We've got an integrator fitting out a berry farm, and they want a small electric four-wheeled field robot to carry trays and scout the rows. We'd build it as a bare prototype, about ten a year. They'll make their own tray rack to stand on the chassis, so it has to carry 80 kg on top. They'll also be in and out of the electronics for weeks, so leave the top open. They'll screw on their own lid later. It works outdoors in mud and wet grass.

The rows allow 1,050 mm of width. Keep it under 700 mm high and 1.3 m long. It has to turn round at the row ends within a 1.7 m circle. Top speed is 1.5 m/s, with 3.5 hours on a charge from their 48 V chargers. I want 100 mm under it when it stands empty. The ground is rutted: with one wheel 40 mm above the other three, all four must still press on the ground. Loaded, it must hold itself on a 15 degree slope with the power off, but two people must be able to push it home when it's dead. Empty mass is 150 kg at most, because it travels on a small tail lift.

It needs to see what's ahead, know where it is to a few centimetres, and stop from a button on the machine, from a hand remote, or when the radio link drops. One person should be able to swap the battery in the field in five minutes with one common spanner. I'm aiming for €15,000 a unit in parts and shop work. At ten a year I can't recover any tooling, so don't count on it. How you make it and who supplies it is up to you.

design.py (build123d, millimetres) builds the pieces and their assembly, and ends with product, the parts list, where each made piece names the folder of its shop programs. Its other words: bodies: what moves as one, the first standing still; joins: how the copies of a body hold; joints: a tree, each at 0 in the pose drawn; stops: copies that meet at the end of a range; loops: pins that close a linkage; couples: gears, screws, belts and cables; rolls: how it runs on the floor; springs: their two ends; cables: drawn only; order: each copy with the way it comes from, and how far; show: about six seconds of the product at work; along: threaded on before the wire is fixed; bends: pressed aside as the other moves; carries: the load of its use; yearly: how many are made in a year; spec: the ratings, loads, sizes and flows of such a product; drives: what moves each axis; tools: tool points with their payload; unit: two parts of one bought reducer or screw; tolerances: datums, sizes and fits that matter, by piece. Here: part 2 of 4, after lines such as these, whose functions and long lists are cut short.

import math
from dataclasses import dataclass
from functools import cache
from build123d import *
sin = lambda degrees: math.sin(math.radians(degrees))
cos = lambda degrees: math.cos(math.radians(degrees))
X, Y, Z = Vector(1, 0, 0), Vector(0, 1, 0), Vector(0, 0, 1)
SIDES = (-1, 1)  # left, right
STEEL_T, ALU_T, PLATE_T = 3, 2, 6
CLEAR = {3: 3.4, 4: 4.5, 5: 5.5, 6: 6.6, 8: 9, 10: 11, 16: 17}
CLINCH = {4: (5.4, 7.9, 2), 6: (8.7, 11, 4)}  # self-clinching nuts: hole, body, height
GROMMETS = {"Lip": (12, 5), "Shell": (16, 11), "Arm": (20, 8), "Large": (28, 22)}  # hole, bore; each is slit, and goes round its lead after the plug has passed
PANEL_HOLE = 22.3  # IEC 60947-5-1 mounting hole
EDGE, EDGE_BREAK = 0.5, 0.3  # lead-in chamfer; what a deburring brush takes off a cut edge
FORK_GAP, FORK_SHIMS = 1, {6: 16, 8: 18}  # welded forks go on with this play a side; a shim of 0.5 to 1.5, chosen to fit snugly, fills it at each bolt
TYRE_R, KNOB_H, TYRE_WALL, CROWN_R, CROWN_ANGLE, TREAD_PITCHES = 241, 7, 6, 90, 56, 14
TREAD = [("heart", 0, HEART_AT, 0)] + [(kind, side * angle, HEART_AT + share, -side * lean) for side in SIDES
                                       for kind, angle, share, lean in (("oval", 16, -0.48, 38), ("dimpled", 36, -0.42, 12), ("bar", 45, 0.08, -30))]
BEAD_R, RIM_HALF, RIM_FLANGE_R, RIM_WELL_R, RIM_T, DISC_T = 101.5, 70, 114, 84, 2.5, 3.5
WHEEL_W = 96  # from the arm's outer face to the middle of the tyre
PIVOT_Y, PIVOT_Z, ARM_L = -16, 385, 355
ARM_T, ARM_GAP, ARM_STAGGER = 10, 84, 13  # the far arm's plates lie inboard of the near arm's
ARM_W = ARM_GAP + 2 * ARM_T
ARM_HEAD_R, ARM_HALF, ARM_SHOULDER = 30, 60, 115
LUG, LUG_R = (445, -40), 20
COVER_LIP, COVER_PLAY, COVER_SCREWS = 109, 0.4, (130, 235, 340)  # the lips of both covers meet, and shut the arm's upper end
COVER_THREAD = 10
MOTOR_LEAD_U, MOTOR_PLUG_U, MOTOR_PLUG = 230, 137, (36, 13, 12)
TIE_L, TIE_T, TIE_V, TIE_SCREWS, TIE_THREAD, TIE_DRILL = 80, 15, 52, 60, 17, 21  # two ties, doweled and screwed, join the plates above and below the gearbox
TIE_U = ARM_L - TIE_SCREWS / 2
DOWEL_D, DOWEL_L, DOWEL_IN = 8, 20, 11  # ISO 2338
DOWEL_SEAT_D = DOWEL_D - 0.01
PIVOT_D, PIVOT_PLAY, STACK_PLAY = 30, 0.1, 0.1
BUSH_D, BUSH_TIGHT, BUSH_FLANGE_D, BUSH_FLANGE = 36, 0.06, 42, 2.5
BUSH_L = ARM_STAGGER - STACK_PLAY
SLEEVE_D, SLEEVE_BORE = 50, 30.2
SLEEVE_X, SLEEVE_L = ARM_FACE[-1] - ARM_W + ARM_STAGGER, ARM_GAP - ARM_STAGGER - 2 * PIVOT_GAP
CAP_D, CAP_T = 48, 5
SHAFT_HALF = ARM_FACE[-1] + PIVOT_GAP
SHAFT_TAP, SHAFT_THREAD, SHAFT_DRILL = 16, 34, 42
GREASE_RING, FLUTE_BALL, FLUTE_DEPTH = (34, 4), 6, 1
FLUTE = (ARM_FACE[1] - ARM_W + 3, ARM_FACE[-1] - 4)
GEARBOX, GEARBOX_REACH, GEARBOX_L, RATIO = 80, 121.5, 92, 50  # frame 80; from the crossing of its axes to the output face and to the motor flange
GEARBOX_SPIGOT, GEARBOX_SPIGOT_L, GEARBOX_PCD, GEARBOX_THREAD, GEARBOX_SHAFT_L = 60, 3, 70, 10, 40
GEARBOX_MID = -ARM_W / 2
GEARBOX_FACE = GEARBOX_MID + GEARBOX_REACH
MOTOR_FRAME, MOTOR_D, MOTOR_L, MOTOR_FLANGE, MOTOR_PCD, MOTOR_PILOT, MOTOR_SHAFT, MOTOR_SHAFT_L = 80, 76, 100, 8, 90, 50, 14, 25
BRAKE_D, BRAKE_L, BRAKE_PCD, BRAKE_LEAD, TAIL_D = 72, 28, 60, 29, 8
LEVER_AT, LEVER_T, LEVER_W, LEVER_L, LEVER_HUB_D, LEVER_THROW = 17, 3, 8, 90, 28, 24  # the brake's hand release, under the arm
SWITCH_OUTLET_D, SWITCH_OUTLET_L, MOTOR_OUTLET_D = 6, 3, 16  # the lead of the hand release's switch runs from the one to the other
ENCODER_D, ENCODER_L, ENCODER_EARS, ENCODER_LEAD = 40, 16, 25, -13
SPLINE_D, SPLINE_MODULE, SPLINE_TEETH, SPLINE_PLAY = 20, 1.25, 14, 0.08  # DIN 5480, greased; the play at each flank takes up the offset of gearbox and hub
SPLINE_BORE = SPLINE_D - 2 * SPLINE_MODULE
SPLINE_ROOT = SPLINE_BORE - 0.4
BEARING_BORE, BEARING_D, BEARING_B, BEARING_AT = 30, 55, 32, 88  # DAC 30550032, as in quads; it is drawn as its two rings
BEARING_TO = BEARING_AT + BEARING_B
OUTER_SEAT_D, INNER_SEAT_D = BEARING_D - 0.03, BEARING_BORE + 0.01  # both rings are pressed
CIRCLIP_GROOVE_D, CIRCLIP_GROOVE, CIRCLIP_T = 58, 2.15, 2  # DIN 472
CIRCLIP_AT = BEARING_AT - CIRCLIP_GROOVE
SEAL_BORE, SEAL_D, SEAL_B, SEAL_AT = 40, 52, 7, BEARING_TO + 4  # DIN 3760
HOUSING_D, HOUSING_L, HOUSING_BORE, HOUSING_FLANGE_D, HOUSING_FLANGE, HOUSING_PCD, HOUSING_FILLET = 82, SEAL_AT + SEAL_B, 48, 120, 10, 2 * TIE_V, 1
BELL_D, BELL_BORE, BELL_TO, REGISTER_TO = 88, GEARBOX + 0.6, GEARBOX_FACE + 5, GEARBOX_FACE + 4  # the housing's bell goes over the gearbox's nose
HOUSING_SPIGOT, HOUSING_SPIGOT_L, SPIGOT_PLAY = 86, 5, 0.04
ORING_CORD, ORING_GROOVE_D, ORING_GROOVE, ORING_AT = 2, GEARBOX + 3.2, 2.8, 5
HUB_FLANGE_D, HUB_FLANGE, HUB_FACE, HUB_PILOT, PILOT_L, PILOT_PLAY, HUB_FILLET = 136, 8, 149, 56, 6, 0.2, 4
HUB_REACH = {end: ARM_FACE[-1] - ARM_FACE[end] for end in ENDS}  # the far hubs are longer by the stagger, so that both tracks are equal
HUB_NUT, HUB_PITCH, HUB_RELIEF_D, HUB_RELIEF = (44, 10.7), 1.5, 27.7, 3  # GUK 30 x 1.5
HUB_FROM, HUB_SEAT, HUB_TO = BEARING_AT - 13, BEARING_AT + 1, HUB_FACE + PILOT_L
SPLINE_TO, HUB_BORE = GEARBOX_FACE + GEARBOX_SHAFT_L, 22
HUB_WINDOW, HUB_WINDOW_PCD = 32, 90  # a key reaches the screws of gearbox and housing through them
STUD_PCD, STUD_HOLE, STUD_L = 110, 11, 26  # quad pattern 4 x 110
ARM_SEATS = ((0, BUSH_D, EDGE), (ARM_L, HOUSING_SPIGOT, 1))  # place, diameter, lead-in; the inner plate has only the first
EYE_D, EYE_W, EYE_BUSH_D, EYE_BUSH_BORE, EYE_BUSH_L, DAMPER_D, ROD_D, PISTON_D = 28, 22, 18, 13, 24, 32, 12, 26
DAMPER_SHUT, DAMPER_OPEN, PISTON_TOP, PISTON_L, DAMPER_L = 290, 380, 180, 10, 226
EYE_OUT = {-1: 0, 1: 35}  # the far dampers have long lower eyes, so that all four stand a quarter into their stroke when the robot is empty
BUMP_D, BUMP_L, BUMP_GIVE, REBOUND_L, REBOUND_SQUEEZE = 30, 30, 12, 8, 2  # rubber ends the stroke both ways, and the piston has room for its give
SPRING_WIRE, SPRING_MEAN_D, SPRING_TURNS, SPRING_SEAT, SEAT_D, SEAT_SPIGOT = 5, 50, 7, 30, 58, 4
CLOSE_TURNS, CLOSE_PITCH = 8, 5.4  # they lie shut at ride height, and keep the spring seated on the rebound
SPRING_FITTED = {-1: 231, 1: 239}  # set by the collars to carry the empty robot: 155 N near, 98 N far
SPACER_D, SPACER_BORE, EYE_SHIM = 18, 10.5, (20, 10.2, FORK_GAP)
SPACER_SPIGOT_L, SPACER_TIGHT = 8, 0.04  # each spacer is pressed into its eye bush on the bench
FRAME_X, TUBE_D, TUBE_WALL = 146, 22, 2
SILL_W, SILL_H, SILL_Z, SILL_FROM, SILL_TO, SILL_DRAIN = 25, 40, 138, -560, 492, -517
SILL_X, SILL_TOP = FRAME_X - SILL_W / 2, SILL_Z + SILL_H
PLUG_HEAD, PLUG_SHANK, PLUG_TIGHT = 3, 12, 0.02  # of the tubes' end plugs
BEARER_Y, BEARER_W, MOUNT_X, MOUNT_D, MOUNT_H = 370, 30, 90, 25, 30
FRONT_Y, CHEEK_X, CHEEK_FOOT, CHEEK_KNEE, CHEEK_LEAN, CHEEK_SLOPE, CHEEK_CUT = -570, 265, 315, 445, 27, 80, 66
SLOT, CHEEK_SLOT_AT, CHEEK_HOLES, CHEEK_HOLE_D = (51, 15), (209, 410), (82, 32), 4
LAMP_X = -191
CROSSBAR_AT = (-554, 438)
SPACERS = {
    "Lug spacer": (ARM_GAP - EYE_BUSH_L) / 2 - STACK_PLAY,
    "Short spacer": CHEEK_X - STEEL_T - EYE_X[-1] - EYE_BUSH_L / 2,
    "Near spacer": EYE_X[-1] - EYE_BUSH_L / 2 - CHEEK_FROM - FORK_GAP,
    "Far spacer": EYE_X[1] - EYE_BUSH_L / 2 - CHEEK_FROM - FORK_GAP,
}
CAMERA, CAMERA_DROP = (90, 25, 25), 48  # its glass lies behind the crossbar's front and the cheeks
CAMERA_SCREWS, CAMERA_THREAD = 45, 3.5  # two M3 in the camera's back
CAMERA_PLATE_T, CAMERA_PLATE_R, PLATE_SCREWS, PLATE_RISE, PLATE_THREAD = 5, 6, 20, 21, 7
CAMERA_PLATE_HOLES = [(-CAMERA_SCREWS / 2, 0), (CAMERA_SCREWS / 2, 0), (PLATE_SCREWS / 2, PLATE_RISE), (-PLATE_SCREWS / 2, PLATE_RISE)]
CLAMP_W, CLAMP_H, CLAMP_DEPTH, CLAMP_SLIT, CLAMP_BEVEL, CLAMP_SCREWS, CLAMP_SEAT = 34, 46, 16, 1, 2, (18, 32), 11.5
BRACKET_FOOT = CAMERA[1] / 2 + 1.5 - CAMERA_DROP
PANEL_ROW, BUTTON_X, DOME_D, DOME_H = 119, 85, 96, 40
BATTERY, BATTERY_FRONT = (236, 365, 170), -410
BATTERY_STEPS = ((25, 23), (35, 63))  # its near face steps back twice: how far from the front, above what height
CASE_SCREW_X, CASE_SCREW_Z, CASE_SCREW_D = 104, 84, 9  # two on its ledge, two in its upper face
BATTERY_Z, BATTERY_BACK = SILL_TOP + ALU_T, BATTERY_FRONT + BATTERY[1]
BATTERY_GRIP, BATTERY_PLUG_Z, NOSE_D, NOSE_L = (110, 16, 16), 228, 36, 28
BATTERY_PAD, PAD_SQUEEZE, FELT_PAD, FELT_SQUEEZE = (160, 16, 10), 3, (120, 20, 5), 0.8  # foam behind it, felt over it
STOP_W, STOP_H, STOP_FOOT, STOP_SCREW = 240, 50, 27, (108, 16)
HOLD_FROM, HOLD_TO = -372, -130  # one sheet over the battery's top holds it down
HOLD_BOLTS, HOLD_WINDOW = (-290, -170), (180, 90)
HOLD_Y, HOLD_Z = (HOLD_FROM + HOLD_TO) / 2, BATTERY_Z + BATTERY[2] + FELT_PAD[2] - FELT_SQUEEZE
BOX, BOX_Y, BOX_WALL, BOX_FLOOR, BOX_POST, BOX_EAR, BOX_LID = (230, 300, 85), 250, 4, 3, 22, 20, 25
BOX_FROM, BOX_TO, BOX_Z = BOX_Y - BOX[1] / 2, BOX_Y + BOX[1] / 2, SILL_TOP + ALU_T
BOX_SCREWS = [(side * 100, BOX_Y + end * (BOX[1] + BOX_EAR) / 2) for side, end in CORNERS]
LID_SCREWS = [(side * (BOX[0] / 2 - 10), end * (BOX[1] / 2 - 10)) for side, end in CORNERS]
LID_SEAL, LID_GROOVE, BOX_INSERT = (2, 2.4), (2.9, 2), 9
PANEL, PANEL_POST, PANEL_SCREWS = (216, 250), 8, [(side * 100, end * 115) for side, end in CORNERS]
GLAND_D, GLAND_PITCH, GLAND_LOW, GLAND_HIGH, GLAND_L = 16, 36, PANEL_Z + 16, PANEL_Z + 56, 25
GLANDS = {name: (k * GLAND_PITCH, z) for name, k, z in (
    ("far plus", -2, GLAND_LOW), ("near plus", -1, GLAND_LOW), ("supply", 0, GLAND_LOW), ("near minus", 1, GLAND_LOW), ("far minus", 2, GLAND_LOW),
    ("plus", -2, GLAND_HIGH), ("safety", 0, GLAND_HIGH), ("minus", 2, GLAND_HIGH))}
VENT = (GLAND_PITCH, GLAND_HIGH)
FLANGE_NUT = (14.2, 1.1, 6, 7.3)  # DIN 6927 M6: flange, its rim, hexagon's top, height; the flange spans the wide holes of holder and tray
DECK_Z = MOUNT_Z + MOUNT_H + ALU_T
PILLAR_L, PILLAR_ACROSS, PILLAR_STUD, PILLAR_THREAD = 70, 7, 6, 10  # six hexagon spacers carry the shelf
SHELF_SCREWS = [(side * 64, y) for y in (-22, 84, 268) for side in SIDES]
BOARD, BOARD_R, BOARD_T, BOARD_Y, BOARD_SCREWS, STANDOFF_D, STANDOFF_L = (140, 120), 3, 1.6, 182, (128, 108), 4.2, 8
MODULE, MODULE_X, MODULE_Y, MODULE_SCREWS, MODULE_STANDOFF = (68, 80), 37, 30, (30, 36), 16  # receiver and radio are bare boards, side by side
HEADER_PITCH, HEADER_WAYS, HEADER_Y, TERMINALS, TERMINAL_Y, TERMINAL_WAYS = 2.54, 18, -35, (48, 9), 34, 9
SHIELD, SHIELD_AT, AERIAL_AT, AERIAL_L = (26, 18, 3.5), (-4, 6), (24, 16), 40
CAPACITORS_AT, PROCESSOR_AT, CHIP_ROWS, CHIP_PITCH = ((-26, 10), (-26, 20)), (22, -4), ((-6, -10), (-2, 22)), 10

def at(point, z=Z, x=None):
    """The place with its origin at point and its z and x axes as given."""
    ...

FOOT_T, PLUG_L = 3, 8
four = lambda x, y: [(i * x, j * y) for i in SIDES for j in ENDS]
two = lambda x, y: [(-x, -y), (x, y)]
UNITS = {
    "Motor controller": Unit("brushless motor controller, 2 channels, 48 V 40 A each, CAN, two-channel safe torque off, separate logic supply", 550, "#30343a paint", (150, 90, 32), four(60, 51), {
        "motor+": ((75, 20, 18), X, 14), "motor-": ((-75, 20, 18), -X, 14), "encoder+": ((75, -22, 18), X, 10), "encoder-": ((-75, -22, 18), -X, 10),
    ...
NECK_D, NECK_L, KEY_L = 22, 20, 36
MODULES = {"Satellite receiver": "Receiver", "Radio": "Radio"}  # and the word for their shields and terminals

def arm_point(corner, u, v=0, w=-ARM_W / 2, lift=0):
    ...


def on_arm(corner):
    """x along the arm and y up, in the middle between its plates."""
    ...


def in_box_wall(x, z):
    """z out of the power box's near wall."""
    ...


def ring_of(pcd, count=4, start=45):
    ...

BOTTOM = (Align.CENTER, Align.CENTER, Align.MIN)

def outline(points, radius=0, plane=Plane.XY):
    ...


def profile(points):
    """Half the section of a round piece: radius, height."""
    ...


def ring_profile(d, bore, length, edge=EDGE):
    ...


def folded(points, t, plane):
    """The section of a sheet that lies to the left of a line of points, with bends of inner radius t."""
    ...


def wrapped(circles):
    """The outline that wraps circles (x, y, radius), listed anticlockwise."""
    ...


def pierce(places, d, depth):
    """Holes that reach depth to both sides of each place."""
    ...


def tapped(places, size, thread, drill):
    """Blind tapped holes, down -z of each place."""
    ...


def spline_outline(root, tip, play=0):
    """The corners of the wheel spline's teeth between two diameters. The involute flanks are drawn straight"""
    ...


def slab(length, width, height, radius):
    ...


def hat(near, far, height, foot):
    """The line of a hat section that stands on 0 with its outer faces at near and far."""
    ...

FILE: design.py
def make_battery_holder():
    """A hat of one smooth sheet. Its origin is its middle, on the bed."""
    half, height = BATTERY[0] / 2 + 2 * ALU_T, HOLD_Z + ALU_T - BATTERY_Z
    with BuildPart() as piece:
        extrude(folded(hat(-half, half, height, FRAME_X - half), ALU_T, Plane.XZ), (HOLD_TO - HOLD_FROM) / 2, both=True)
        with BuildSketch(Plane.YZ):
            with Locations((0, height / 2)):
                RectangleRounded(*HOLD_WINDOW, 15)
        extrude(amount=half, both=True, mode=Mode.SUBTRACT)
        pierce([(side * SILL_X, y - HOLD_Y) for side in SIDES for y in HOLD_BOLTS], 8, ALU_T)
    return piece.part


def make_battery_stop():
    with BuildPart() as piece:
        extrude(folded([(-STOP_FOOT, 0), (0, 0), (0, STOP_H)], STEEL_T, Plane.YZ), STOP_W / 2, both=True)
        fillet(piece.edges().filter_by(Axis.Y).group_by(Axis.Z)[-1], 5)
        pierce([(side * STOP_SCREW[0], -STOP_SCREW[1]) for side in SIDES], CLEAR[6], STEEL_T)
    return piece.part


def make_battery_pad():
    with BuildPart() as piece:
        slab(*BATTERY_PAD, 3)
    return piece.part


def make_felt_pad():
    with BuildPart() as piece:
        slab(*FELT_PAD, 3)
    return piece.part


# ---- Swing arms
TIE_HOLES = [(TIE_U + way * TIE_SCREWS / 2, v * TIE_V) for way in (-1, 1) for v in (1, -1)]
DOWEL_HOLES = [(TIE_U, v * TIE_V) for v in (1, -1)]
FLANGE_HOLES = [(ARM_L + way * HOUSING_PCD / 2, 0) for way in (-1, 1)]  # tapped; the housing's other two screws go on into the ties


def arm_outline():
    return wrapped([(0, 0, ARM_HEAD_R), (ARM_SHOULDER, 0, ARM_HALF), (*LUG, LUG_R), (ARM_L, 0, ARM_HALF), (ARM_SHOULDER, 0, ARM_HALF)])


def arm_plate(outer, chamfers=True):
    with BuildPart() as piece:
        extrude(arm_outline(), ARM_T, dir=Z)
        if chamfers:
            chamfer(piece.faces().filter_by(Plane.XY).edges(), EDGE)
        for u, d, lead_in in ARM_SEATS[:1 + outer]:
            pierce([(u, 0)], d, ARM_T)
            if chamfers:
                chamfer([e for e in piece.edges().filter_by(GeomType.CIRCLE) if abs(e.radius - d / 2) < 0.01], lead_in)
        pierce(TIE_HOLES, CLEAR[8], ARM_T)
        pierce(DOWEL_HOLES, DOWEL_D, ARM_T)
        if outer:
            pierce(FLANGE_HOLES, 8, ARM_T)
        pierce([LUG], SPACER_BORE, ARM_T)
        tapped([at((u, v * ARM_HALF, ARM_T / 2), Y * v) for u in COVER_SCREWS for v in (-1, 1)], 4, COVER_THREAD, COVER_THREAD + 3)
    return piece.part


def make_arm_plate():
    return arm_plate(outer=True)


def make_inner_arm_plate():
    return arm_plate(outer=False)


def make_arm_tie():
    with BuildPart() as piece:
        Box(TIE_L, TIE_T, ARM_GAP)
        for way in (1, -1):
            tapped([at((x * TIE_SCREWS / 2, 0, way * ARM_GAP / 2), Z * way) for x in (-1, 1)], 8, TIE_THREAD, TIE_DRILL)
        Hole(DOWEL_SEAT_D / 2)
    return piece.part


def arm_cover(way):
    """It lies on the plates' edges, at z = 0; its lip hangs between them, with half a hole for each lead."""
    with BuildPart() as piece:
        extrude(folded([(ARM_SHOULDER + 10, ALU_T), (COVER_LIP, ALU_T), (COVER_LIP, COVER_PLAY - ARM_HALF)], ALU_T, Plane.XZ), ARM_GAP / 2 - COVER_PLAY, both=True)
        extrude(outline([(ARM_SHOULDER + 2, -ARM_W / 2), (ARM_L, -ARM_W / 2), (ARM_L, ARM_W / 2), (ARM_SHOULDER + 2, ARM_W / 2)], 3), ALU_T)
        pierce([(u, side * (ARM_W - ARM_T) / 2) for u in COVER_SCREWS for side in SIDES], CLEAR[4], ALU_T)
        pierce([at((COVER_LIP, way * y, -ARM_HALF), X) for y in (BRAKE_LEAD, ENCODER_LEAD)], GROMMETS["Lip"][0], ALU_T)
        with BuildSketch():
            if way > 0:  # for the motor's lead
                with Locations((MOTOR_LEAD_U, 0)):
                    Circle(GROMMETS["Arm"][0] / 2)
            else:  # for the brake's lever; it drains the arm too
                with Locations((ARM_L - GEARBOX_L - MOTOR_L - LEVER_AT - LEVER_T / 2, 0)):
                    RectangleRounded(LEVER_T + 4, 2 * LEVER_L * sin(LEVER_THROW / 2) + LEVER_W + 2, 2)
        extrude(amount=ALU_T, mode=Mode.SUBTRACT)
    return piece.part


def make_arm_cover():
    return arm_cover(1)


def make_lower_arm_cover():
    return arm_cover(-1)


def make_pivot_shaft():
    r = (PIVOT_D - PIVOT_PLAY) / 2
    with BuildPart() as piece:
        revolve(profile([(0, -SHAFT_HALF), (r - 1, -SHAFT_HALF), (r, 1 - SHAFT_HALF), (r, SHAFT_HALF - 1), (r - 1, SHAFT_HALF), (0, SHAFT_HALF)]), Axis.Z)
        tapped([at(Z * way * SHAFT_HALF, Z * way) for way in (-1, 1)], SHAFT_TAP, SHAFT_THREAD, SHAFT_DRILL)
        centre = r + FLUTE_BALL / 2 - FLUTE_DEPTH
        with BuildSketch(Plane((centre, 0, 0), X, -Y)):
            with Locations(*[(0, way * sum(FLUTE) / 2) for way in (-1, 1)]):
                SlotCenterToCenter(FLUTE[1] - FLUTE[0], FLUTE_BALL, rotation=90)
            split(bisect_by=Plane.YZ)
        revolve(axis=Axis((centre, 0, 0), Z), mode=Mode.SUBTRACT)
    return piece.part


def make_pivot_bush():
    b, r, f, top = PIVOT_D / 2, (BUSH_D + BUSH_TIGHT) / 2, BUSH_FLANGE_D / 2, BUSH_L - BUSH_FLANGE
    with BuildPart() as piece:
        revolve(profile([(b + EDGE, -BUSH_FLANGE), (f, -BUSH_FLANGE), (f, 0), (r, 0), (r, top - EDGE), (r - EDGE, top), (b + EDGE, top), (b, top - EDGE), (b, EDGE - BUSH_FLANGE)]), Axis.Z)
    return piece.part


RINGS = {  # outside, bore, length
    "Pivot sleeve": (SLEEVE_D, SLEEVE_BORE, SLEEVE_L),
    "Pivot cap": (CAP_D, CLEAR[SHAFT_TAP], CAP_T),
}


def ring(name):
    with BuildPart() as piece:
        revolve(ring_profile(*RINGS[name]), Axis.Z)
    return piece.part


def spacer(name):
    """Its shoulder is at z = 0, and its spigot below."""
    r, b, s, length = SPACER_D / 2, SPACER_BORE / 2, (EYE_BUSH_BORE + SPACER_TIGHT) / 2, SPACERS[name]
    with BuildPart() as piece:
        revolve(profile([(b, -SPACER_SPIGOT_L), (s - EDGE, -SPACER_SPIGOT_L), (s, EDGE - SPACER_SPIGOT_L), (s, 0), (r, 0), (r, length - EDGE), (r - EDGE, length),
                         (b + EDGE, length), (b, length - EDGE)]), Axis.Z)
    return piece.part


def make_pivot_sleeve():
    with BuildPart() as piece:
        revolve(ring_profile(*RINGS["Pivot sleeve"]), Axis.Z)
        pierce([(0, 0, SLEEVE_L / 2)], GREASE_RING[0], GREASE_RING[1] / 2)
        pierce([at((SLEEVE_D / 2, 0, SLEEVE_L / 2), X)], 6, SLEEVE_D / 2)
    return piece.part


def make_pivot_cap():
    return ring("Pivot cap")


def make_lug_spacer():
    return spacer("Lug spacer")


def make_short_spacer():
    return spacer("Short spacer")


def make_near_spacer():
    return spacer("Near spacer")


def make_far_spacer():
    return spacer("Far spacer")


# ---- Bearing housing and hub; z is w
def make_bearing_housing():
    """Gearbox and wheel bearing enter from the arm's side, the seal from the wheel's."""
    s, f, bell, r = (HOUSING_SPIGOT - SPIGOT_PLAY) / 2, HOUSING_FLANGE_D / 2, BELL_D / 2, HOUSING_D / 2
    room, register, seat, b, seal, foot = BELL_BORE / 2, GEARBOX_SPIGOT / 2, OUTER_SEAT_D / 2, HOUSING_BORE / 2, SEAL_D / 2, -HOUSING_SPIGOT_L
    with BuildPart() as piece:
        revolve(profile([(room + EDGE, foot), (s - EDGE, foot), (s, foot + EDGE), (s, 0), (f - EDGE, 0), (f, EDGE), (f, HOUSING_FLANGE - EDGE), (f - EDGE, HOUSING_FLANGE),
                         (bell, HOUSING_FLANGE), (bell, BELL_TO), (r, BELL_TO + bell - r), (r, HOUSING_L - EDGE), (r - EDGE, HOUSING_L),
                         (seal + EDGE, HOUSING_L), (seal, HOUSING_L - 1), (seal, SEAL_AT), (b, SEAL_AT), (b, BEARING_TO), (seat, BEARING_TO), (seat, REGISTER_TO + 1),
                         (seat + EDGE, REGISTER_TO), (register, REGISTER_TO), (register, GEARBOX_FACE + EDGE), (register + EDGE, GEARBOX_FACE), (room, GEARBOX_FACE), (room, foot + EDGE)]), Axis.Z)
        fillet([e for e in piece.edges().filter_by(GeomType.CIRCLE) if abs(e.radius - bell) < 0.01 and abs(e.arc_center.Z - HOUSING_FLANGE) < 0.01], HOUSING_FILLET)
        pierce([(0, 0, CIRCLIP_AT + CIRCLIP_GROOVE / 2)], CIRCLIP_GROOVE_D, CIRCLIP_GROOVE / 2)
        pierce([(0, 0, ORING_AT)], ORING_GROOVE_D, ORING_GROOVE / 2)
        pierce(ring_of(HOUSING_PCD, start=0), CLEAR[8], HOUSING_FLANGE)
        pierce(ring_of(GEARBOX_PCD, start=0), CLEAR[6], HOUSING_L)
    return piece.part


def wheel_hub(reach):
    """Stub axle and wheel flange in one piece, quenched and tempered. The gearbox's shaft slides into its spline, and carries no wheel load."""
    seat, relief, land, f, pilot = INNER_SEAT_D / 2, HUB_RELIEF_D / 2, SEAL_BORE / 2, HUB_FLANGE_D / 2, (HUB_PILOT - PILOT_PLAY) / 2
    major, b, core, face, tip = BEARING_BORE / 2, HUB_BORE / 2, SPLINE_BORE / 2, HUB_FACE + reach, HUB_TO + reach
    back = face - HUB_FLANGE
    with BuildPart() as piece:
        revolve(profile([(core + 1.5, HUB_FROM), (major - 1, HUB_FROM), (major, HUB_FROM + 1), (major, HUB_SEAT - HUB_RELIEF), (relief, HUB_SEAT - HUB_RELIEF), (relief, HUB_SEAT),
                         (seat, HUB_SEAT), (seat, BEARING_TO), (land - 0.7, BEARING_TO), (land, BEARING_TO + 1.5), (land, back), (f - 1, back), (f, back + 1),
                         (f, face - 1), (f - 1, face), (pilot, face), (pilot, tip - 1), (pilot - 1, tip),
                         (b + EDGE, tip), (b, tip - EDGE), (b, SPLINE_TO), (core, SPLINE_TO), (core, HUB_FROM + 1.5)]), Axis.Z)
        fillet([e for e in piece.edges().filter_by(GeomType.CIRCLE) if abs(e.radius - land) < 0.01 and abs(e.arc_center.Z - back) < 0.01], HUB_FILLET)
        pierce(ring_of(STUD_PCD), STUD_HOLE, tip)
        pierce(ring_of(HUB_WINDOW_PCD, start=0), HUB_WINDOW, tip)
        extrude(outline(spline_outline(SPLINE_ROOT, SPLINE_D)), tip, mode=Mode.SUBTRACT)
    return piece.part


def make_hub():
    return wheel_hub(HUB_REACH[-1])


def make_far_hub():
    return wheel_hub(HUB_REACH[1])


# ---- Camera clamp; its origin is on the crossbar's axis
CLAMP_HOLES = [at((x, 0, z), -Y) for x, z in four(CLAMP_SCREWS[0] / 2, CLAMP_SCREWS[1] / 2)]
PLATE_HOLES = [at((side * PLATE_SCREWS / 2, CLAMP_DEPTH, PLATE_RISE - CAMERA_DROP), Y) for side in SIDES]


def clamp_half(way, foot):
    face, back, top = way * CLAMP_SLIT / 2, way * CLAMP_DEPTH, CLAMP_H / 2
    with BuildSketch() as sketch:
        add(outline([(face, foot), (back - way * CLAMP_BEVEL, foot), (back, foot + CLAMP_BEVEL), (back, top - CLAMP_BEVEL), (back - way * CLAMP_BEVEL, top), (face, top)]))
        Circle(TUBE_D / 2, mode=Mode.SUBTRACT)
    return sketch.sketch


def make_camera_bracket():
    with BuildPart() as piece:
        extrude(Plane.YZ * clamp_half(1, BRACKET_FOOT), CLAMP_W / 2, both=True)
        tapped(PLATE_HOLES, 3, PLATE_THREAD, PLATE_THREAD + 2)
        pierce(CLAMP_HOLES, 4, CLAMP_DEPTH)
    return piece.part


def make_camera_plate():
    with BuildPart() as piece:
        extrude(wrapped([(*xy, CAMERA_PLATE_R) for xy in CAMERA_PLATE_HOLES]), CAMERA_PLATE_T, dir=Z)
        pierce(CAMERA_PLATE_HOLES, CLEAR[3], CAMERA_PLATE_T)
    return piece.part


def make_clamp_cap():
    with BuildPart() as piece:
        extrude(Plane.YZ * clamp_half(-1, -CLAMP_H / 2), CLAMP_W / 2, both=True)
        with Locations(*[hole * Pos(0, 0, CLAMP_DEPTH) for hole in CLAMP_HOLES]):
            CounterBoreHole(CLEAR[4] / 2, 4, CLAMP_DEPTH - CLAMP_SEAT, CLAMP_DEPTH)
    return piece.part


# ---- Bought: wheel
def knob(kind):
    """A tread block from above; the tread's arrow points to +x."""
    if kind == "heart":
        return outline([(21, 0), (2, 27), (-17, 24), (-8, 0), (-17, -24), (2, -27)], 5)
    with BuildSketch() as sketch:
        SlotOverall(*{"oval": (36, 22), "dimpled": (40, 20), "dimple": (22, 7), "bar": (46, 14)}[kind])
    return sketch.sketch


def on_crown(angle, pitches, lean, out):
    """z out of the carcass, at an angle across the crown and a share of a pitch round it."""
    normal = Vector(cos(angle), 0, sin(angle))
    return Rot(0, 0, pitches * 360 / TREAD_PITCHES) * at(X * (TYRE_R - KNOB_H - CROWN_R) + normal * (CROWN_R + out), normal, Y) * Rot(0, 0, lean)


def carcass(inset):
    centre, r, bead = TYRE_R - KNOB_H - CROWN_R, CROWN_R - inset, RIM_HALF - 2 * inset
    crown = [(centre + r * cos(k * CROWN_ANGLE / 3), r * sin(k * CROWN_ANGLE / 3)) for k in range(-3, 4)]
    with BuildSketch(Plane.XZ) as sketch:
        with BuildLine():
            Spline(*crown, tangents=[(sin(CROWN_ANGLE), cos(CROWN_ANGLE)), (-sin(CROWN_ANGLE), cos(CROWN_ANGLE))])
            for way, shoulder in ((-1, crown[0]), (1, crown[-1])):
                TangentArc(shoulder, (RIM_FLANGE_R, way * bead), tangent=(-sin(CROWN_ANGLE), way * cos(CROWN_ANGLE)))
            Polyline((RIM_FLANGE_R, bead), (BEAD_R - inset, bead), (BEAD_R - inset, -bead), (RIM_FLANGE_R, -bead))
        make_face()
    return sketch.sketch


def make_tyre():
    with BuildPart() as pitch:
        for kind, *place in TREAD:
            extrude(on_crown(*place, 0.5 - TYRE_WALL) * knob(kind), TYRE_WALL + KNOB_H + (0 if kind == "heart" else -1), taper=10)
        Cylinder(TYRE_R, 4 * CROWN_R, mode=Mode.INTERSECT)
        for kind, *place in TREAD:
            if kind == "dimpled":
                extrude(on_crown(*place, KNOB_H - 4) * knob("dimple"), 8, mode=Mode.SUBTRACT)
    with BuildPart() as piece:
        revolve(carcass(0), Axis.Z)
        revolve(carcass(TYRE_WALL), Axis.Z, mode=Mode.SUBTRACT)
        with PolarLocations(0, TREAD_PITCHES):
            add(pitch.part)
    return piece.part


def make_rim():
    disc = HUB_FACE - WHEEL_W
    half = [(RIM_FLANGE_R, RIM_HALF), (BEAD_R, RIM_HALF), (BEAD_R, 42), (RIM_WELL_R, 26)]
    with BuildPart() as piece:
        revolve(folded([(r, -z) for r, z in half] + half[::-1], RIM_T, Plane.XZ), Axis.Z)
        revolve(profile([(HUB_PILOT / 2, disc), (HUB_FLANGE_D / 2 + 4, disc), (BEAD_R - 12, disc - 8), (BEAD_R - 1, disc - 8), (BEAD_R - 1, disc - 8 + DISC_T),
                         (BEAD_R - 11, disc - 8 + DISC_T), (HUB_FLANGE_D / 2 + 5, disc + DISC_T), (HUB_PILOT / 2, disc + DISC_T)]), Axis.Z)
        pierce([(x, y, disc) for x, y in ring_of(STUD_PCD)], 11.5, 2 * DISC_T)
        with Locations(at((RIM_WELL_R + 6, 0, 34), Vector(-0.5, 0, 1))):  # valve
            Cylinder(4, 44, align=BOTTOM)
    return piece.part


# ---- Bought: gearbox, motor, brake and encoder
# Each unit is drawn as its fixed and its turning parts, without teeth, windings or springs
INPUT_BEARING = 34
GEARBOX_HOLES = [at((x, y, GEARBOX_FACE)) for x, y in ring_of(GEARBOX_PCD, start=0)]
MOTOR_HOLES = [at((-GEARBOX_L, y, GEARBOX_MID + z), -X) for y, z in ring_of(MOTOR_PCD)]
BRAKE_HOLES = [at((x, y, MOTOR_L)) for x, y in ring_of(BRAKE_PCD)]
ENCODER_HOLES = [at((x, 0, BRAKE_L)) for x in (-ENCODER_EARS, ENCODER_EARS)]


def make_gearbox_case():
    """The bevel stage lies in the square head between the arm's plates, and both planetary stages in the round nose."""
    r, s, tip = GEARBOX / 2, (GEARBOX_SPIGOT - 0.02) / 2, GEARBOX_FACE + GEARBOX_SPIGOT_L
    with BuildPart() as piece:
        with BuildSketch(Plane.XY.offset(GEARBOX_MID)):
            RectangleRounded(GEARBOX + 1, GEARBOX + 1, 8)
        extrude(amount=r, both=True)
        revolve(profile([(0, GEARBOX_MID), (r, GEARBOX_MID), (r, GEARBOX_FACE - 2), (r - 1, GEARBOX_FACE), (s, GEARBOX_FACE), (s, tip), (0, tip)]), Axis.Z)
        with BuildSketch(Plane((-GEARBOX_L, 0, GEARBOX_MID), Y, X)):
            RectangleRounded(MOTOR_FRAME, MOTOR_FRAME, 6)
        extrude(amount=14)
        with Locations(at((-GEARBOX_L, 0, GEARBOX_MID), X)):
            Cylinder(MOTOR_D / 2, GEARBOX_L - GEARBOX / 2, align=BOTTOM)
            Cylinder(MOTOR_PILOT / 2, 4, align=BOTTOM, mode=Mode.SUBTRACT)
            Cylinder(12.05, GEARBOX_L, align=BOTTOM, mode=Mode.SUBTRACT)
        with Locations(at((INPUT_BEARING - GEARBOX_L, 0, GEARBOX_MID), X)):
            Cylinder(16.1, 8.2, mode=Mode.SUBTRACT)
        pierce([(0, 0, GEARBOX_FACE)], 25.1, GEARBOX_REACH + 20)
        pierce([(0, 0, GEARBOX_FACE / 2)], 58, 20.1)
        with Locations(*GEARBOX_HOLES):
            Hole(3, GEARBOX_THREAD)
        with Locations(*MOTOR_HOLES):
            Hole(2.5, 12)
    return piece.part


def make_gearbox_output():
    foot, collar = GEARBOX_MID - 19, GEARBOX_FACE + GEARBOX_SPIGOT_L + 1
    with BuildPart() as piece:
        revolve(profile([(0, foot), (12.5, foot), (12.5, collar), (0, collar)]), Axis.Z)
        with Locations((0, 0, GEARBOX_FACE / 2)):
            Cylinder(28, 40)
        extrude(outline(spline_outline(SPLINE_ROOT, SPLINE_D - 0.25, -SPLINE_PLAY), plane=Plane.XY.offset(collar)), SPLINE_TO - collar)
    return piece.part


def make_gearbox_input():
    with BuildPart() as piece:
        with Locations((0, 0, -5)):
            Cylinder(12, GEARBOX_L - 18.5, align=(Align.CENTER, Align.CENTER, Align.MAX))
        with Locations((0, 0, -INPUT_BEARING)):
            Cylinder(16, 8)
        Hole(MOTOR_SHAFT / 2, MOTOR_SHAFT_L + 2)
        with Locations((0, 0, -MOTOR_SHAFT_L - 2)):
            Box(MOTOR_SHAFT / 2 + 2.3, 5, MOTOR_SHAFT_L, align=(Align.MIN, Align.CENTER, Align.MIN), mode=Mode.SUBTRACT)
    return piece.part


def make_motor_stator():
    with BuildPart() as piece:
        with BuildSketch():
            RectangleRounded(MOTOR_FRAME, MOTOR_FRAME, 6)
        extrude(amount=MOTOR_FLANGE)
        revolve(profile([(0, -3), (MOTOR_PILOT / 2 - 0.01, -3), (MOTOR_PILOT / 2 - 0.01, 0), (MOTOR_D / 2, 0), (MOTOR_D / 2, MOTOR_L - 1), (MOTOR_D / 2 - 1, MOTOR_L), (0, MOTOR_L)]), Axis.Z)
        with Locations(at((0, 0, ARM_L - GEARBOX_L - MOTOR_LEAD_U), X)):
            Cylinder(MOTOR_OUTLET_D / 2, MOTOR_D / 2 + PLUG_L, align=BOTTOM)
        with Locations((0, 0, MOTOR_L / 2)):
            Cylinder(22.5, MOTOR_L - 29.8, mode=Mode.SUBTRACT)
        pierce([(0, 0, 0)], MOTOR_SHAFT + 0.06, MOTOR_L)
        pierce(ring_of(MOTOR_PCD), CLEAR[5], MOTOR_FLANGE)
        with Locations(*BRAKE_HOLES):
            Hole(2, 10)
    return piece.part


def make_motor_rotor():
    tail = MOTOR_L + BRAKE_L + ENCODER_L - 5
    with BuildPart() as piece:
        revolve(profile([(0, -MOTOR_SHAFT_L), (MOTOR_SHAFT / 2, -MOTOR_SHAFT_L), (MOTOR_SHAFT / 2, 15), (22, 15), (22, MOTOR_L - 15), (MOTOR_SHAFT / 2, MOTOR_L - 15),
                         (MOTOR_SHAFT / 2, MOTOR_L), (TAIL_D / 2, MOTOR_L), (TAIL_D / 2, tail), (0, tail)]), Axis.Z)
        with BuildSketch(Plane((MOTOR_SHAFT / 2 - 3, 0, -15), Z, X)):
            SlotOverall(16, 5)
        extrude(amount=5)
        with Locations((TAIL_D / 2 - 0.5, 0, MOTOR_L + 1)):
            Box(2, TAIL_D, tail, align=(Align.MIN, Align.CENTER, Align.MIN), mode=Mode.SUBTRACT)
    return piece.part


def flat_bore():
    """The bore that fits the rotor's flatted tail."""
    with BuildSketch() as sketch:
        Circle(TAIL_D / 2)
        with Locations((TAIL_D / 2 + 0.5, 0)):
            Rectangle(2, TAIL_D, mode=Mode.SUBTRACT)
    return sketch.sketch

def make_brake_magnet():
    with BuildPart() as piece:
        revolve(profile([(8.05, 0), (BRAKE_D / 2, 0), (BRAKE_D / 2, BRAKE_L - 1), (BRAKE_D / 2 - 1, BRAKE_L), (8.05, BRAKE_L), (8.05, 9.1), (25, 9.1), (25, 3.9), (8.05, 3.9)]), Axis.Z)
        with Locations((0, BRAKE_LEAD, BRAKE_L)):
            Cylinder(4, 5, align=BOTTOM)
        with Locations(at((BRAKE_D / 2, 0, LEVER_AT), X)):
            Cylinder(SWITCH_OUTLET_D / 2, 2 * SWITCH_OUTLET_L)
        with BuildSketch(Plane.XY.offset(LEVER_AT - 0.05)):  # the lever's gate
            Circle(LEVER_HUB_D / 2 + 0.05)
            for turn in (-LEVER_THROW / 2, 0, LEVER_THROW / 2):
                Rectangle(BRAKE_D, LEVER_W, rotation=turn, align=(Align.MAX, Align.CENTER))
        extrude(amount=LEVER_T + 0.1, mode=Mode.SUBTRACT)
        pierce(ring_of(BRAKE_PCD), CLEAR[4], BRAKE_L)
        pierce([(x, y, BRAKE_L) for x, y in ring_of(BRAKE_PCD)], 8, 4)
        with Locations(*ENCODER_HOLES):
            Hole(1.5, 6)
    return piece.part


def make_brake_lever():
    """Thrown over, its cam lifts the armature and latches, and its switch bars the drive."""
    with BuildPart() as piece:
        with BuildSketch():
            Circle(LEVER_HUB_D / 2)
            with Locations((-LEVER_L / 2, 0)):
                SlotOverall(LEVER_L, LEVER_W)
            Circle(9, mode=Mode.SUBTRACT)
        extrude(amount=LEVER_T)
    return piece.part


def make_brake_disc():
    with BuildPart() as piece:
        revolve(profile([(0, 2), (8, 2), (8, 4), (24, 4), (24, 9), (8, 9), (8, 16), (0, 16)]), Axis.Z)
        extrude(flat_bore(), BRAKE_L, mode=Mode.SUBTRACT)
    return piece.part


def make_encoder_case():
    with BuildPart() as piece:
        with BuildSketch():
            SlotOverall(2 * ENCODER_EARS + 9, 12)
        extrude(amount=2)
        Cylinder(ENCODER_D / 2, ENCODER_L, align=BOTTOM)
        revolve(profile([(0, 0), (6.05, 0), (6.05, 5.9), (15, 5.9), (15, 8.1), (6.05, 8.1), (6.05, ENCODER_L - 3), (0, ENCODER_L - 3)]), Axis.Z, mode=Mode.SUBTRACT)
        with Locations((0, ENCODER_LEAD, ENCODER_L)):
            Cylinder(4, 3, align=BOTTOM)
        pierce(two(ENCODER_EARS, 0), CLEAR[3], 2)
    return piece.part


def make_encoder_disc():
    with BuildPart() as piece:
        revolve(profile([(0, 1), (6, 1), (6, 6), (14, 6), (14, 8), (6, 8), (6, 11), (0, 11)]), Axis.Z)
        extrude(flat_bore(), ENCODER_L, mode=Mode.SUBTRACT)
    return piece.part


def make_motor_plug():
    with BuildPart() as piece:
        Box(*MOTOR_PLUG, align=BOTTOM)
        fillet(piece.edges().filter_by(Axis.X).group_by(Axis.Z)[-1], 5)
    return piece.part


# ---- Bought: coil-over damper
# Its valves, the rubber in its eyes, the collar's thread and the spring's closed ends are left out
def eye():
    Cylinder(EYE_D / 2, EYE_W, rotation=(0, 90, 0))
    Cylinder(EYE_BUSH_D / 2 + 0.03, EYE_D, rotation=(0, 90, 0), mode=Mode.SUBTRACT)


def make_damper_body():
    shut, full = PISTON_TOP - DAMPER_SHUT + BUMP_GIVE, PISTON_TOP - PISTON_L - REBOUND_L + REBOUND_SQUEEZE - DAMPER_OPEN
    r, bore, guide = DAMPER_D / 2, PISTON_D / 2 + 0.04, ROD_D / 2 + 0.04
    with BuildPart() as piece:
        revolve(profile([(0, -10), (8, -10), (8, -18), (r, -26), (r, -DAMPER_L), (guide, -DAMPER_L), (guide, full), (bore, full), (bore, shut), (0, shut)]), Axis.Z)
        eye()
    return piece.part


def make_damper_rod(end):
    seat, top = SPRING_SEAT + EYE_OUT[end], PISTON_TOP + EYE_OUT[end]
    with BuildPart() as piece:
        revolve(profile([(0, 10), (8, 10), (8, seat - 10), (SEAT_D / 2, seat - 4), (SEAT_D / 2, seat), (21, seat), (21, seat + SEAT_SPIGOT), (ROD_D / 2, seat + SEAT_SPIGOT),
                         (ROD_D / 2, top - PISTON_L), (PISTON_D / 2, top - PISTON_L), (PISTON_D / 2, top), (0, top)]), Axis.Z)
        eye()
    return piece.part


def make_spring_collar():
    with BuildPart() as piece:
        revolve(profile([(DAMPER_D / 2, -SEAT_SPIGOT), (21, -SEAT_SPIGOT), (21, 0), (SEAT_D / 2, 0), (SEAT_D / 2, 8), (DAMPER_D / 2, 8)]), Axis.Z)
        with BuildSketch(Plane.XY.offset(3)):
            with PolarLocations(SEAT_D / 2, 6, 30):
                Rectangle(7, 6)
        extrude(amount=5, mode=Mode.SUBTRACT)
    return piece.part


def make_coil_spring(end):
    pitch = (SPRING_FITTED[end] - SPRING_WIRE - CLOSE_TURNS * CLOSE_PITCH) / SPRING_TURNS
    height = lambda turns: SPRING_WIRE / 2 + CLOSE_PITCH * min(turns, CLOSE_TURNS) + pitch * max(turns - CLOSE_TURNS, 0)
    with BuildPart() as piece:
        with BuildLine():
            coil = Spline(*[(SPRING_MEAN_D / 2 * cos(a), SPRING_MEAN_D / 2 * sin(a), height(a / 360)) for a in range(0, 360 * (CLOSE_TURNS + SPRING_TURNS) + 1, 45)])
        with BuildSketch(Plane(coil @ 0, z_dir=coil % 0)):
            Circle(SPRING_WIRE / 2)
        sweep(is_frenet=True)
    return piece.part


def make_eye_bush():
    with BuildPart() as piece:
        Cylinder(EYE_BUSH_D / 2, EYE_BUSH_L)
        Hole(EYE_BUSH_BORE / 2)
    return piece.part


# ---- Bought: battery, units, panel fittings and camera
def make_battery():
    width, length, height = BATTERY
    (ledge, low), (setback, high) = BATTERY_STEPS
    front, back = -length / 2, length / 2
    side = [(front, 0), (back, 0), (back, height), (front + setback, height), (front + setback, high), (front + ledge, high), (front + ledge, low), (front, low)]
    with BuildPart() as piece:
        extrude(outline(side, 1.5, Plane.YZ), width / 2, both=True)
        chamfer(piece.faces().filter_by(Plane.YZ).edges(), 1)
        for x in (-CASE_SCREW_X, CASE_SCREW_X):
            with Locations(at((x, front + ledge / 2, low)), at((x, front + setback, CASE_SCREW_Z), -Y)):
                Cylinder(CASE_SCREW_D / 2, 2.5, align=BOTTOM)
                with Locations((0, 0, 2.5)):
                    Hole(2, 2)
        pierce([at((0, back, BATTERY_PLUG_Z - BATTERY_Z), Y)], NOSE_D, NOSE_L - 6)  # its socket
        with Locations((0, front + ledge - BATTERY_GRIP[1] / 2 - 2, 0)):  # a grip under the ledge
            Box(*BATTERY_GRIP, align=BOTTOM, mode=Mode.SUBTRACT)
    return piece.part


def box_room(grow=0):
    """The sealed room of the power box; the lid's screws lie outside it, in the corners."""
    with BuildSketch() as sketch:
        for x, y in ((BOX_WALL, BOX_POST), (BOX_POST, BOX_WALL)):
            Rectangle(BOX[0] + 2 * (grow - x), BOX[1] + 2 * (grow - y))
    return sketch.sketch


def seal_line(width):
    with BuildSketch() as sketch:
        add(box_room((BOX_WALL + width) / 2))
        add(box_room((BOX_WALL - width) / 2), mode=Mode.SUBTRACT)
    return sketch.sketch


def make_power_box():  # it is ordered with its holes
    home = Pos(0, -BOX_Y, -BOX_Z)
    with BuildPart() as piece:
        slab(*BOX, 6)
        slab(BOX[0] - 12, BOX[1] + 2 * BOX_EAR, BOX_FLOOR, 4)
        extrude(Plane.XY.offset(BOX_FLOOR) * box_room(), BOX[2], mode=Mode.SUBTRACT)
        with Locations(*PANEL_SCREWS):
            Cylinder(6, BOX_FLOOR + PANEL_POST, align=BOTTOM)
        pierce([(x, y, BOX_FLOOR + PANEL_POST) for x, y in PANEL_SCREWS] + [(x, y, BOX[2]) for x, y in LID_SCREWS], 4, BOX_INSERT)
        pierce([(x, y - BOX_Y) for x, y in BOX_SCREWS], 5, BOX_FLOOR)
        pierce([home * in_box_wall(*xz) for xz in (*GLANDS.values(), VENT)], GLAND_D + 0.3, BOX_WALL)
        pierce([home * unit.places[0] for unit in UNITS.values() if unit.on == "Power box"], PANEL_HOLE, BOX_WALL)
    return piece.part


def make_power_cover():  # it lifts off, and comes out at the far end; no lead passes through it
    with BuildPart() as piece:
        slab(*BOX[:2], BOX_LID, 6)
        extrude(box_room(), BOX_LID - BOX_FLOOR, mode=Mode.SUBTRACT)
        extrude(seal_line(LID_GROOVE[0]), LID_GROOVE[1], mode=Mode.SUBTRACT)
        pierce(LID_SCREWS, CLEAR[4], BOX_LID)
    return piece.part


def make_lid_seal():
    with BuildPart() as piece:
        extrude(seal_line(LID_SEAL[0]), LID_SEAL[1])
    return piece.part


def make_unit(name):
    unit = UNITS[name]
    length, width, height = unit.size
    with BuildPart() as piece:
        with BuildSketch():
            RectangleRounded(length, width, 3)
        extrude(amount=height)
        chamfer(piece.edges().group_by(Axis.Z)[-1], 1)
        if unit.screws:
            slab(max(length, 2 * unit.screws[-1][0] + 11), max(width, 2 * unit.screws[-1][1] + 11), FOOT_T, 3)
            pierce(unit.screws, CLEAR[4], FOOT_T)
        for root, way, across in unit.plugs.values():
            with BuildSketch(Plane(at(root, way))):
                RectangleRounded(across, across, across / 4)
            extrude(amount=PLUG_L)
        if name in ("Computer", "Motor controller"):  # cooling fins
            with BuildSketch(Plane.XY.offset(height)):
                with GridLocations(9, 0, 15, 1):
                    Rectangle(5, width)
            extrude(amount=-7, mode=Mode.SUBTRACT)
        if name == "Battery plug":  # its nose finds the battery's socket
            revolve(profile([(0, 0), (NOSE_D / 2, 0), (NOSE_D / 2, 6 - NOSE_L), (NOSE_D / 2 - 3, -NOSE_L), (0, -NOSE_L)]), Axis.Z)
        if unit.on == "Power box":
            with Locations(Rot(180, 0, 0)):
                Cylinder(NECK_D / 2, NECK_L, align=BOTTOM)
                if name == "Isolator":  # key
                    Box(NECK_D - 4, 6, KEY_L, align=BOTTOM)
    return piece.part


def make_module(name):
    """A bare board with its header, chips, capacitors and sockets; shield and terminals stand on it."""
    top = Plane.XY.offset(BOARD_T)
    with BuildPart() as piece:
        slab(*UNITS[name].size, BOARD_R)
        pierce(four(*MODULE_SCREWS), 3.2, BOARD_T)
        with BuildSketch(top):
            with Locations((0, HEADER_Y)):
                Rectangle(HEADER_WAYS * HEADER_PITCH, 2 * HEADER_PITCH)
                with GridLocations(HEADER_PITCH, HEADER_PITCH, HEADER_WAYS, 2):
                    Rectangle(1, 1, mode=Mode.SUBTRACT)
            for root, _, across in UNITS[name].plugs.values():
                if root[1] != TERMINAL_Y:
                    with Locations(root[:2]):
                        RectangleRounded(across, across, across / 4)
            with Locations(*CAPACITORS_AT):
                Circle(4)
        extrude(amount=PLUG_L)
        with BuildSketch(top):
            with Locations(PROCESSOR_AT):
                Rectangle(12, 12)
            with Locations(*CHIP_ROWS):
                with GridLocations(CHIP_PITCH, 0, 3, 1):
                    Rectangle(6, 5)
        extrude(amount=1.6)
        with Locations((*AERIAL_AT, BOARD_T)):
            if name == "Radio":
                Cylinder(4, AERIAL_L, align=BOTTOM)
            else:  # its backup capacitor
                Cylinder(6, 5, align=BOTTOM)
    return piece.part


def make_module_shield():
    with BuildPart() as piece:
        slab(*SHIELD, 1)
        chamfer(piece.edges().group_by(Axis.Z)[-1], 0.4)
    return piece.part


def make_module_terminals():
    with BuildPart() as piece:
        slab(*TERMINALS, PLUG_L, 0.5)
        with Locations((0, 0, PLUG_L)):
            with GridLocations(2 * HEADER_PITCH, 0, TERMINAL_WAYS, 1):
                Hole(1.6, 5)
    return piece.part


def make_dome():
    r = DOME_D / 2
    with BuildPart() as piece:
        with BuildSketch(Plane.XZ):
            with BuildLine():
                Polyline((0, DOME_H), (0, -20), (11, -20), (11, 0), (r, 0), (r, 7), (r - 1.5, 7))
                Spline((r - 1.5, 7), (r - 15, DOME_H - 10), (0, DOME_H), tangents=((-0.1, 1), (-1, 0)))
            make_face()
        revolve(axis=Axis.Z)
    return piece.part


BUTTON_DEPTH = 44


def make_stop_switch():
    with BuildPart() as piece:
        revolve(profile([(0, -BUTTON_DEPTH), (9, -BUTTON_DEPTH), (9, -16), (11, -16), (11, 0), (15, 0), (15, 8), (9, 10), (9, 16), (0, 16)]), Axis.Z)
    return piece.part


def make_stop_button():
    with BuildPart() as piece:
        with BuildSketch(Plane.XZ):
            with BuildLine():
                Polyline((0, 28), (0, 16), (18, 16), (20, 18), (20, 23))
                TangentArc((0, 28), (20, 23), tangent=(1, 0))
            make_face()
        revolve(axis=Axis.Z)
    return piece.part


def make_start_button():
    with BuildPart() as piece:
        revolve(profile([(0, -BUTTON_DEPTH), (9, -BUTTON_DEPTH), (9, -16), (11, -16), (11, 0), (18, 0), (18, 6), (16, 9), (13, 9), (13, 8), (12, 8), (12, 11), (0, 12)]), Axis.Z)
    return piece.part


def make_lamp():
    with BuildPart() as piece:
        with BuildSketch(Plane.XZ):
            with BuildLine():
                Polyline((0, 12), (0, -18), (6, -18), (6, 0), (9.5, 0), (9.5, 2.5))
                TangentArc((0, 12), (9.5, 2.5), tangent=(1, 0))
            make_face()
        revolve(axis=Axis.Z)
    return piece.part


def make_camera():
    """It looks along +z; its back is at 0."""
    length, height, depth = CAMERA
    with BuildPart() as piece:
        with BuildSketch():
            SlotOverall(length, height)
        extrude(amount=depth)
        fillet(piece.edges().group_by(Axis.Z)[0], 3)
        with BuildSketch(Plane.XY.offset(depth)):
            SlotOverall(length - 4, height - 4)
        extrude(amount=-2, mode=Mode.SUBTRACT)
        with Locations(*[at((side * CAMERA_SCREWS / 2, 0, 0), -Z) for side in SIDES]):
            Hole(1.5, CAMERA_THREAD)
        with Locations((-length / 2 - 2, 0, depth / 2)):
            Box(16, 7, 11)
    return piece.part


def make_camera_window():
    with BuildPart() as piece:
        with BuildSketch():
            SlotOverall(CAMERA[0] - 4, CAMERA[1] - 4)
        extrude(amount=2)
        pierce([(x, 0, 2) for x in (-32, -11, 18, 33)], 9, 1)
    return piece.part


# ---- Bought: standard parts
def hexagon(across, height, z=0):
    """A hexagon with its corners chamfered at both faces."""
    r, corner = across / 2, across / math.sqrt(3) + 0.01
    cut = (corner - r) * 0.8
    with BuildPart() as piece:
        with BuildSketch(Plane.XY.offset(z)):
            RegularPolygon(r, 6, major_radius=False)
        extrude(amount=height)
        revolve(profile([(0, z), (r - 0.05, z), (corner, z + cut), (corner, z + height - cut), (r - 0.05, z + height), (0, z + height)]), Axis.Z, mode=Mode.INTERSECT)
    return piece.part


def shank(d, length):
    tip = min(0.6, 0.12 * d)
    return [(0, -length), (d / 2 - tip, -length), (d / 2, tip - length), (d / 2, 0)]


def socket(across, top, depth):
    with BuildSketch(Plane.XY.offset(top)) as sketch:
        RegularPolygon(across / 2, 6, major_radius=False)
    extrude(sketch.sketch, -depth, mode=Mode.SUBTRACT)


@cache
def make_cap_screw(d, length):  # ISO 4762
    head, key = {3: (5.5, 2.5), 4: (7, 3), 5: (8.5, 4), 6: (10, 5), 8: (13, 6)}[d]
    with BuildPart() as piece:
        revolve(profile([*shank(d, length), (head / 2, 0), (head / 2, 0.9 * d), (head / 2 - 0.09 * d, d), (0, d)]), Axis.Z)
        socket(key, d, 0.55 * d)
    return piece.part


@cache
def make_button_screw(d, length):  # ISO 7380
    head, key = {3: (5.7, 2), 4: (7.6, 2.5), 6: (10.5, 4)}[d]
    high = 0.55 * d
    with BuildPart() as piece:
        with BuildSketch(Plane.XZ):
            with BuildLine():
                Polyline((0.22 * head, high), (0, high), *shank(d, length), (head / 2, 0), (head / 2, 0.15 * high))
                RadiusArc((head / 2, 0.15 * high), (0.22 * head, high), -0.6 * head)
            make_face()
        revolve(axis=Axis.Z)
        socket(key, high, 0.6 * high)
    return piece.part


ACROSS = {6: 10, 8: 13, 10: 16, 12: 18, 16: 24, 22: 27}


@cache
def make_hex_bolt(d, length):  # ISO 4017
    with BuildPart() as piece:
        revolve(profile([*shank(d, length), (0, 0)]), Axis.Z)
        add(hexagon(ACROSS[d], {6: 4, 8: 5.3, 10: 6.4, 16: 10}[d]))
    return piece.part


@cache
def make_nut(d, height, collar=0):  # a nylon-insert lock nut with a collar, a panel nut without
    with BuildPart() as piece:
        add(hexagon(ACROSS[d], height))
        if collar:
            revolve(profile([(0, height), (0.47 * ACROSS[d], height), (0.4 * ACROSS[d], height + collar), (0, height + collar)]), Axis.Z)
        Hole(d / 2)
    return piece.part


def make_lock_nut(d):
    return make_nut(d, {6: 5.2, 8: 6.8, 10: 8.4}[d], 0.3 * d)


@cache
def make_flange_nut():  # DIN 6927
    d, rim, top, height = FLANGE_NUT
    r = ACROSS[6] / 2 - 0.2
    with BuildPart() as piece:
        revolve(profile([(0, 0), (d / 2, 0), (d / 2, rim), (r, 2 * rim), (r, top), (r - 1, height), (0, height)]), Axis.Z)
        add(hexagon(ACROSS[6], top))
        Hole(3)
    return piece.part


def make_set_screw():  # ISO 4026
    with BuildPart() as piece:
        revolve(profile([*shank(8, 10), (0, 0)]), Axis.Z)
        socket(4, 0, 3.9)
    return piece.part


@cache
def make_plain_ring(d, bore, length):  # washers, standoffs and bearing rings
    with BuildPart() as piece:
        Cylinder(d / 2, length, align=BOTTOM)
        Hole(bore / 2)
    return piece.part


@cache
def make_clinch_nut(d):
    hole, body, height = CLINCH[d]
    with BuildPart() as piece:
        revolve(profile([(d / 2, -0.9), (hole / 2, -0.9), (hole / 2, 0), (body / 2, 0), (body / 2, height), (d / 2, height)]), Axis.Z)
    return piece.part


def make_o_ring(bore, cord):
    with BuildPart() as piece:
        Torus((bore + cord) / 2, cord / 2)
    return piece.part


def make_circlip():
    with BuildPart() as piece:
        with BuildSketch():
            Circle(CIRCLIP_GROOVE_D / 2)
            with Locations((0.8, 0)):
                Circle(CIRCLIP_GROOVE_D / 2 - 3.8, mode=Mode.SUBTRACT)
            with Locations((25.2, -7), (25.2, 7)):
                Circle(2.8)
                Circle(1.2, mode=Mode.SUBTRACT)
            with Locations((27, 0)):
                Rectangle(10, 10, mode=Mode.SUBTRACT)
        extrude(amount=CIRCLIP_T)
    return piece.part


def make_lip_seal():
    r, lip = SEAL_D / 2, SEAL_BORE / 2
    with BuildPart() as piece:
        revolve(profile([(r, 0), (r, SEAL_B), (lip + 1, SEAL_B), (lip + 1, 4), (lip, 2.4), (lip, 1.6), (lip + 1, 1), (lip + 2.4, 1), (lip + 2.4, SEAL_B - 1.6), (r - 1.6, SEAL_B - 1.6), (r - 1.6, 0)]), Axis.Z)
    return piece.part


def make_hub_nut():
    b, r, height = BEARING_BORE / 2, HUB_NUT[0] / 2, HUB_NUT[1]
    with BuildPart() as piece:
        revolve(profile([(b, 0), (r - 2.5, 0), (r, 2.5), (r, height - 3), (r - 3, height - 3), (r - 3, height), (b, height)]), Axis.Z)
        with PolarLocations(r, 4, 45):
            Box(5, 5, 2 * height, mode=Mode.SUBTRACT)
    return piece.part


def make_dowel():
    r, tip = DOWEL_D / 2, DOWEL_D / 10
    with BuildPart() as piece:
        revolve(profile([(0, 0), (r - tip, 0), (r, tip), (r, DOWEL_L - tip), (r - tip, DOWEL_L), (0, DOWEL_L)]), Axis.Z)
    return piece.part


@cache
def make_fork_shim(d):
    """Its slot opens to +x."""
    with BuildPart() as piece:
        with BuildSketch():
            Circle(FORK_SHIMS[d] / 2)
            with Locations((d, 0)):
                SlotCenterToCenter(2 * d, d + 0.4, mode=Mode.SUBTRACT)
        extrude(amount=FORK_GAP)
    return piece.part


def make_grease_nipple():  # DIN 71412 A
    with BuildPart() as piece:
        revolve(profile([*shank(6, 5.5), (3, 4), (2, 6), (2, 7), (3.25, 8.5), (2, 11), (0, 11)]), Axis.Z)
        add(hexagon(7, 3))
        Hole(0.75)
    return piece.part


def make_thumb_screw():  # DIN 464
    with BuildPart() as piece:
        revolve(profile([*shank(4, BOX_LID + 7), (4, 0), (4, 6), (8, 6), (8, 9.5), (0, 9.5)]), Axis.Z)
    return piece.part


def make_gland(length, bore):
    """A cable gland with its seal closed on the lead, or the low cap of a vent."""
    with BuildPart() as piece:
        revolve(profile([*shank(GLAND_D, 10), (8, 5), (10.5, 5), (10.5, length - 3), (8, length), (0, length)]), Axis.Z)
        add(hexagon(20, 3.5))
        if bore:
            Hole(bore / 2)
    return piece.part


def make_gland_nut():
    with BuildPart() as piece:
        add(hexagon(22, 5))
        Hole(GLAND_D / 2)
    return piece.part


def make_wheel_stud():
    with BuildPart() as piece:
        knurl = STUD_HOLE / 2 + 0.02
        revolve(profile([(0, -4), (8, -4), (8, 0), (knurl, 0), (knurl, HUB_FLANGE - 1), (5, HUB_FLANGE - 0.5), (5, STUD_L - 1), (4, STUD_L), (0, STUD_L)]), Axis.Z)
    return piece.part


@cache
def make_grommet(kind):
    """It grips a sheet between z = 0 and ALU_T."""
    r, bore = (d / 2 for d in GROMMETS[kind])
    lip = r + 1
    with BuildPart() as piece:
        revolve(profile([(bore, -2), (r, -2), (lip, -0.8), (lip, 0), (r, 0), (r, ALU_T), (lip, ALU_T), (lip, ALU_T + 0.8), (r, ALU_T + 2), (bore, ALU_T + 2)]), Axis.Z)
    return piece.part


def make_round_plug(bore):
    r, grip = bore / 2 + TUBE_WALL, bore / 2 + PLUG_TIGHT
    with BuildPart() as piece:
        revolve(profile([(0, -PLUG_SHANK), (grip - 1, -PLUG_SHANK), (grip, 1 - PLUG_SHANK), (grip, 0), (r, 0), (r, PLUG_HEAD - 1), (r - 1, PLUG_HEAD), (0, PLUG_HEAD)]), Axis.Z)
    return piece.part


def make_rail_plug():
    with BuildPart() as piece:
        with BuildSketch():
            RectangleRounded(SILL_W, SILL_H, 1.5 * TUBE_WALL)
        extrude(amount=PLUG_HEAD)
        with BuildSketch():
            RectangleRounded(SILL_W - 2 * (TUBE_WALL - PLUG_TIGHT), SILL_H - 2 * (TUBE_WALL - PLUG_TIGHT), TUBE_WALL)
        extrude(amount=-PLUG_SHANK)
        chamfer(piece.edges().group_by(Axis.Z)[0] + piece.edges().group_by(Axis.Z)[-1], 1)
    return piece.part


def make_pillar():
    with BuildPart() as piece:
        add(hexagon(PILLAR_ACROSS, PILLAR_L))
        revolve(profile([*shank(4, PILLAR_STUD), (0, 0)]), Axis.Z)
        with Locations((0, 0, PILLAR_L)):
            Hole(2, PILLAR_THREAD)
    return piece.part


def make_rubber_mount():
    r = MOUNT_D / 2
    with BuildPart() as piece:
        revolve(profile([*shank(6, 8), (r, 0), (r, 3), (r - 1.5, 6), (r - 1.5, MOUNT_H - 6), (r, MOUNT_H - 3), (r, MOUNT_H), (3, MOUNT_H), (3, MOUNT_H - 11), (0, MOUNT_H - 11)]), Axis.Z)
    return piece.part


# ---- Places of fasteners and fittings
PLATE_WS = (-ARM_W, -ARM_T)  # the inboard faces of the inner and the outer plate
across = lambda side, x, y, z: at((side * x, y, z), X * side)  # z points outboard
hung = lambda side, x, y, z: at((side * x, y, z), X * side, -Z)  # the same, with x down
flat_in_side = lambda side, x, t, y, z: at((side * x - (t if side < 0 else 0), y, z), X, Y)  # a plate that stands from x outward
on_plate = lambda corner, w: Pos(arm_point(corner, 0, 0, w + ARM_T / 2) - arm_point(corner, 0)) * on_arm(corner) * Pos(0, 0, -ARM_T / 2)
on_cover = lambda corner, way: on_arm(corner) * Rot(-90 * way, 0, 0) * Pos(0, 0, ARM_HALF)
under = lambda place: place * Pos(0, 0, -ALU_T) * Rot(180, 0, 0)  # the far face of a sheet
ON_CROSSBAR = Pos(0, *CROSSBAR_AT)
ON_CAMERA = ON_CROSSBAR * at((0, CLAMP_DEPTH, -CAMERA_DROP), -Y)
ON_PLATE = ON_CAMERA * Pos(0, 0, -CAMERA_PLATE_T)
ON_BOX, ON_LID = Pos(0, BOX_Y, BOX_Z), Pos(0, BOX_Y, BOX_Z + BOX[2])
ON_LAMP = at((LAMP_X, FRONT_Y, CHEEK_SLOT_AT[1]), -Y)
ON_RECEIVER, ON_RADIO = (UNITS[name].places[0] * Pos(0, 0, BOARD_T) for name in MODULES)
SHELF_FEET = [Pos(x, y, DECK_Z) for x, y in SHELF_SCREWS]
UNIT_SHEETS = ("Deck", "Shelf", "Mounting plate", "Battery bed")
BOX_FITTINGS = [name for name, unit in UNITS.items() if unit.on == "Power box"]
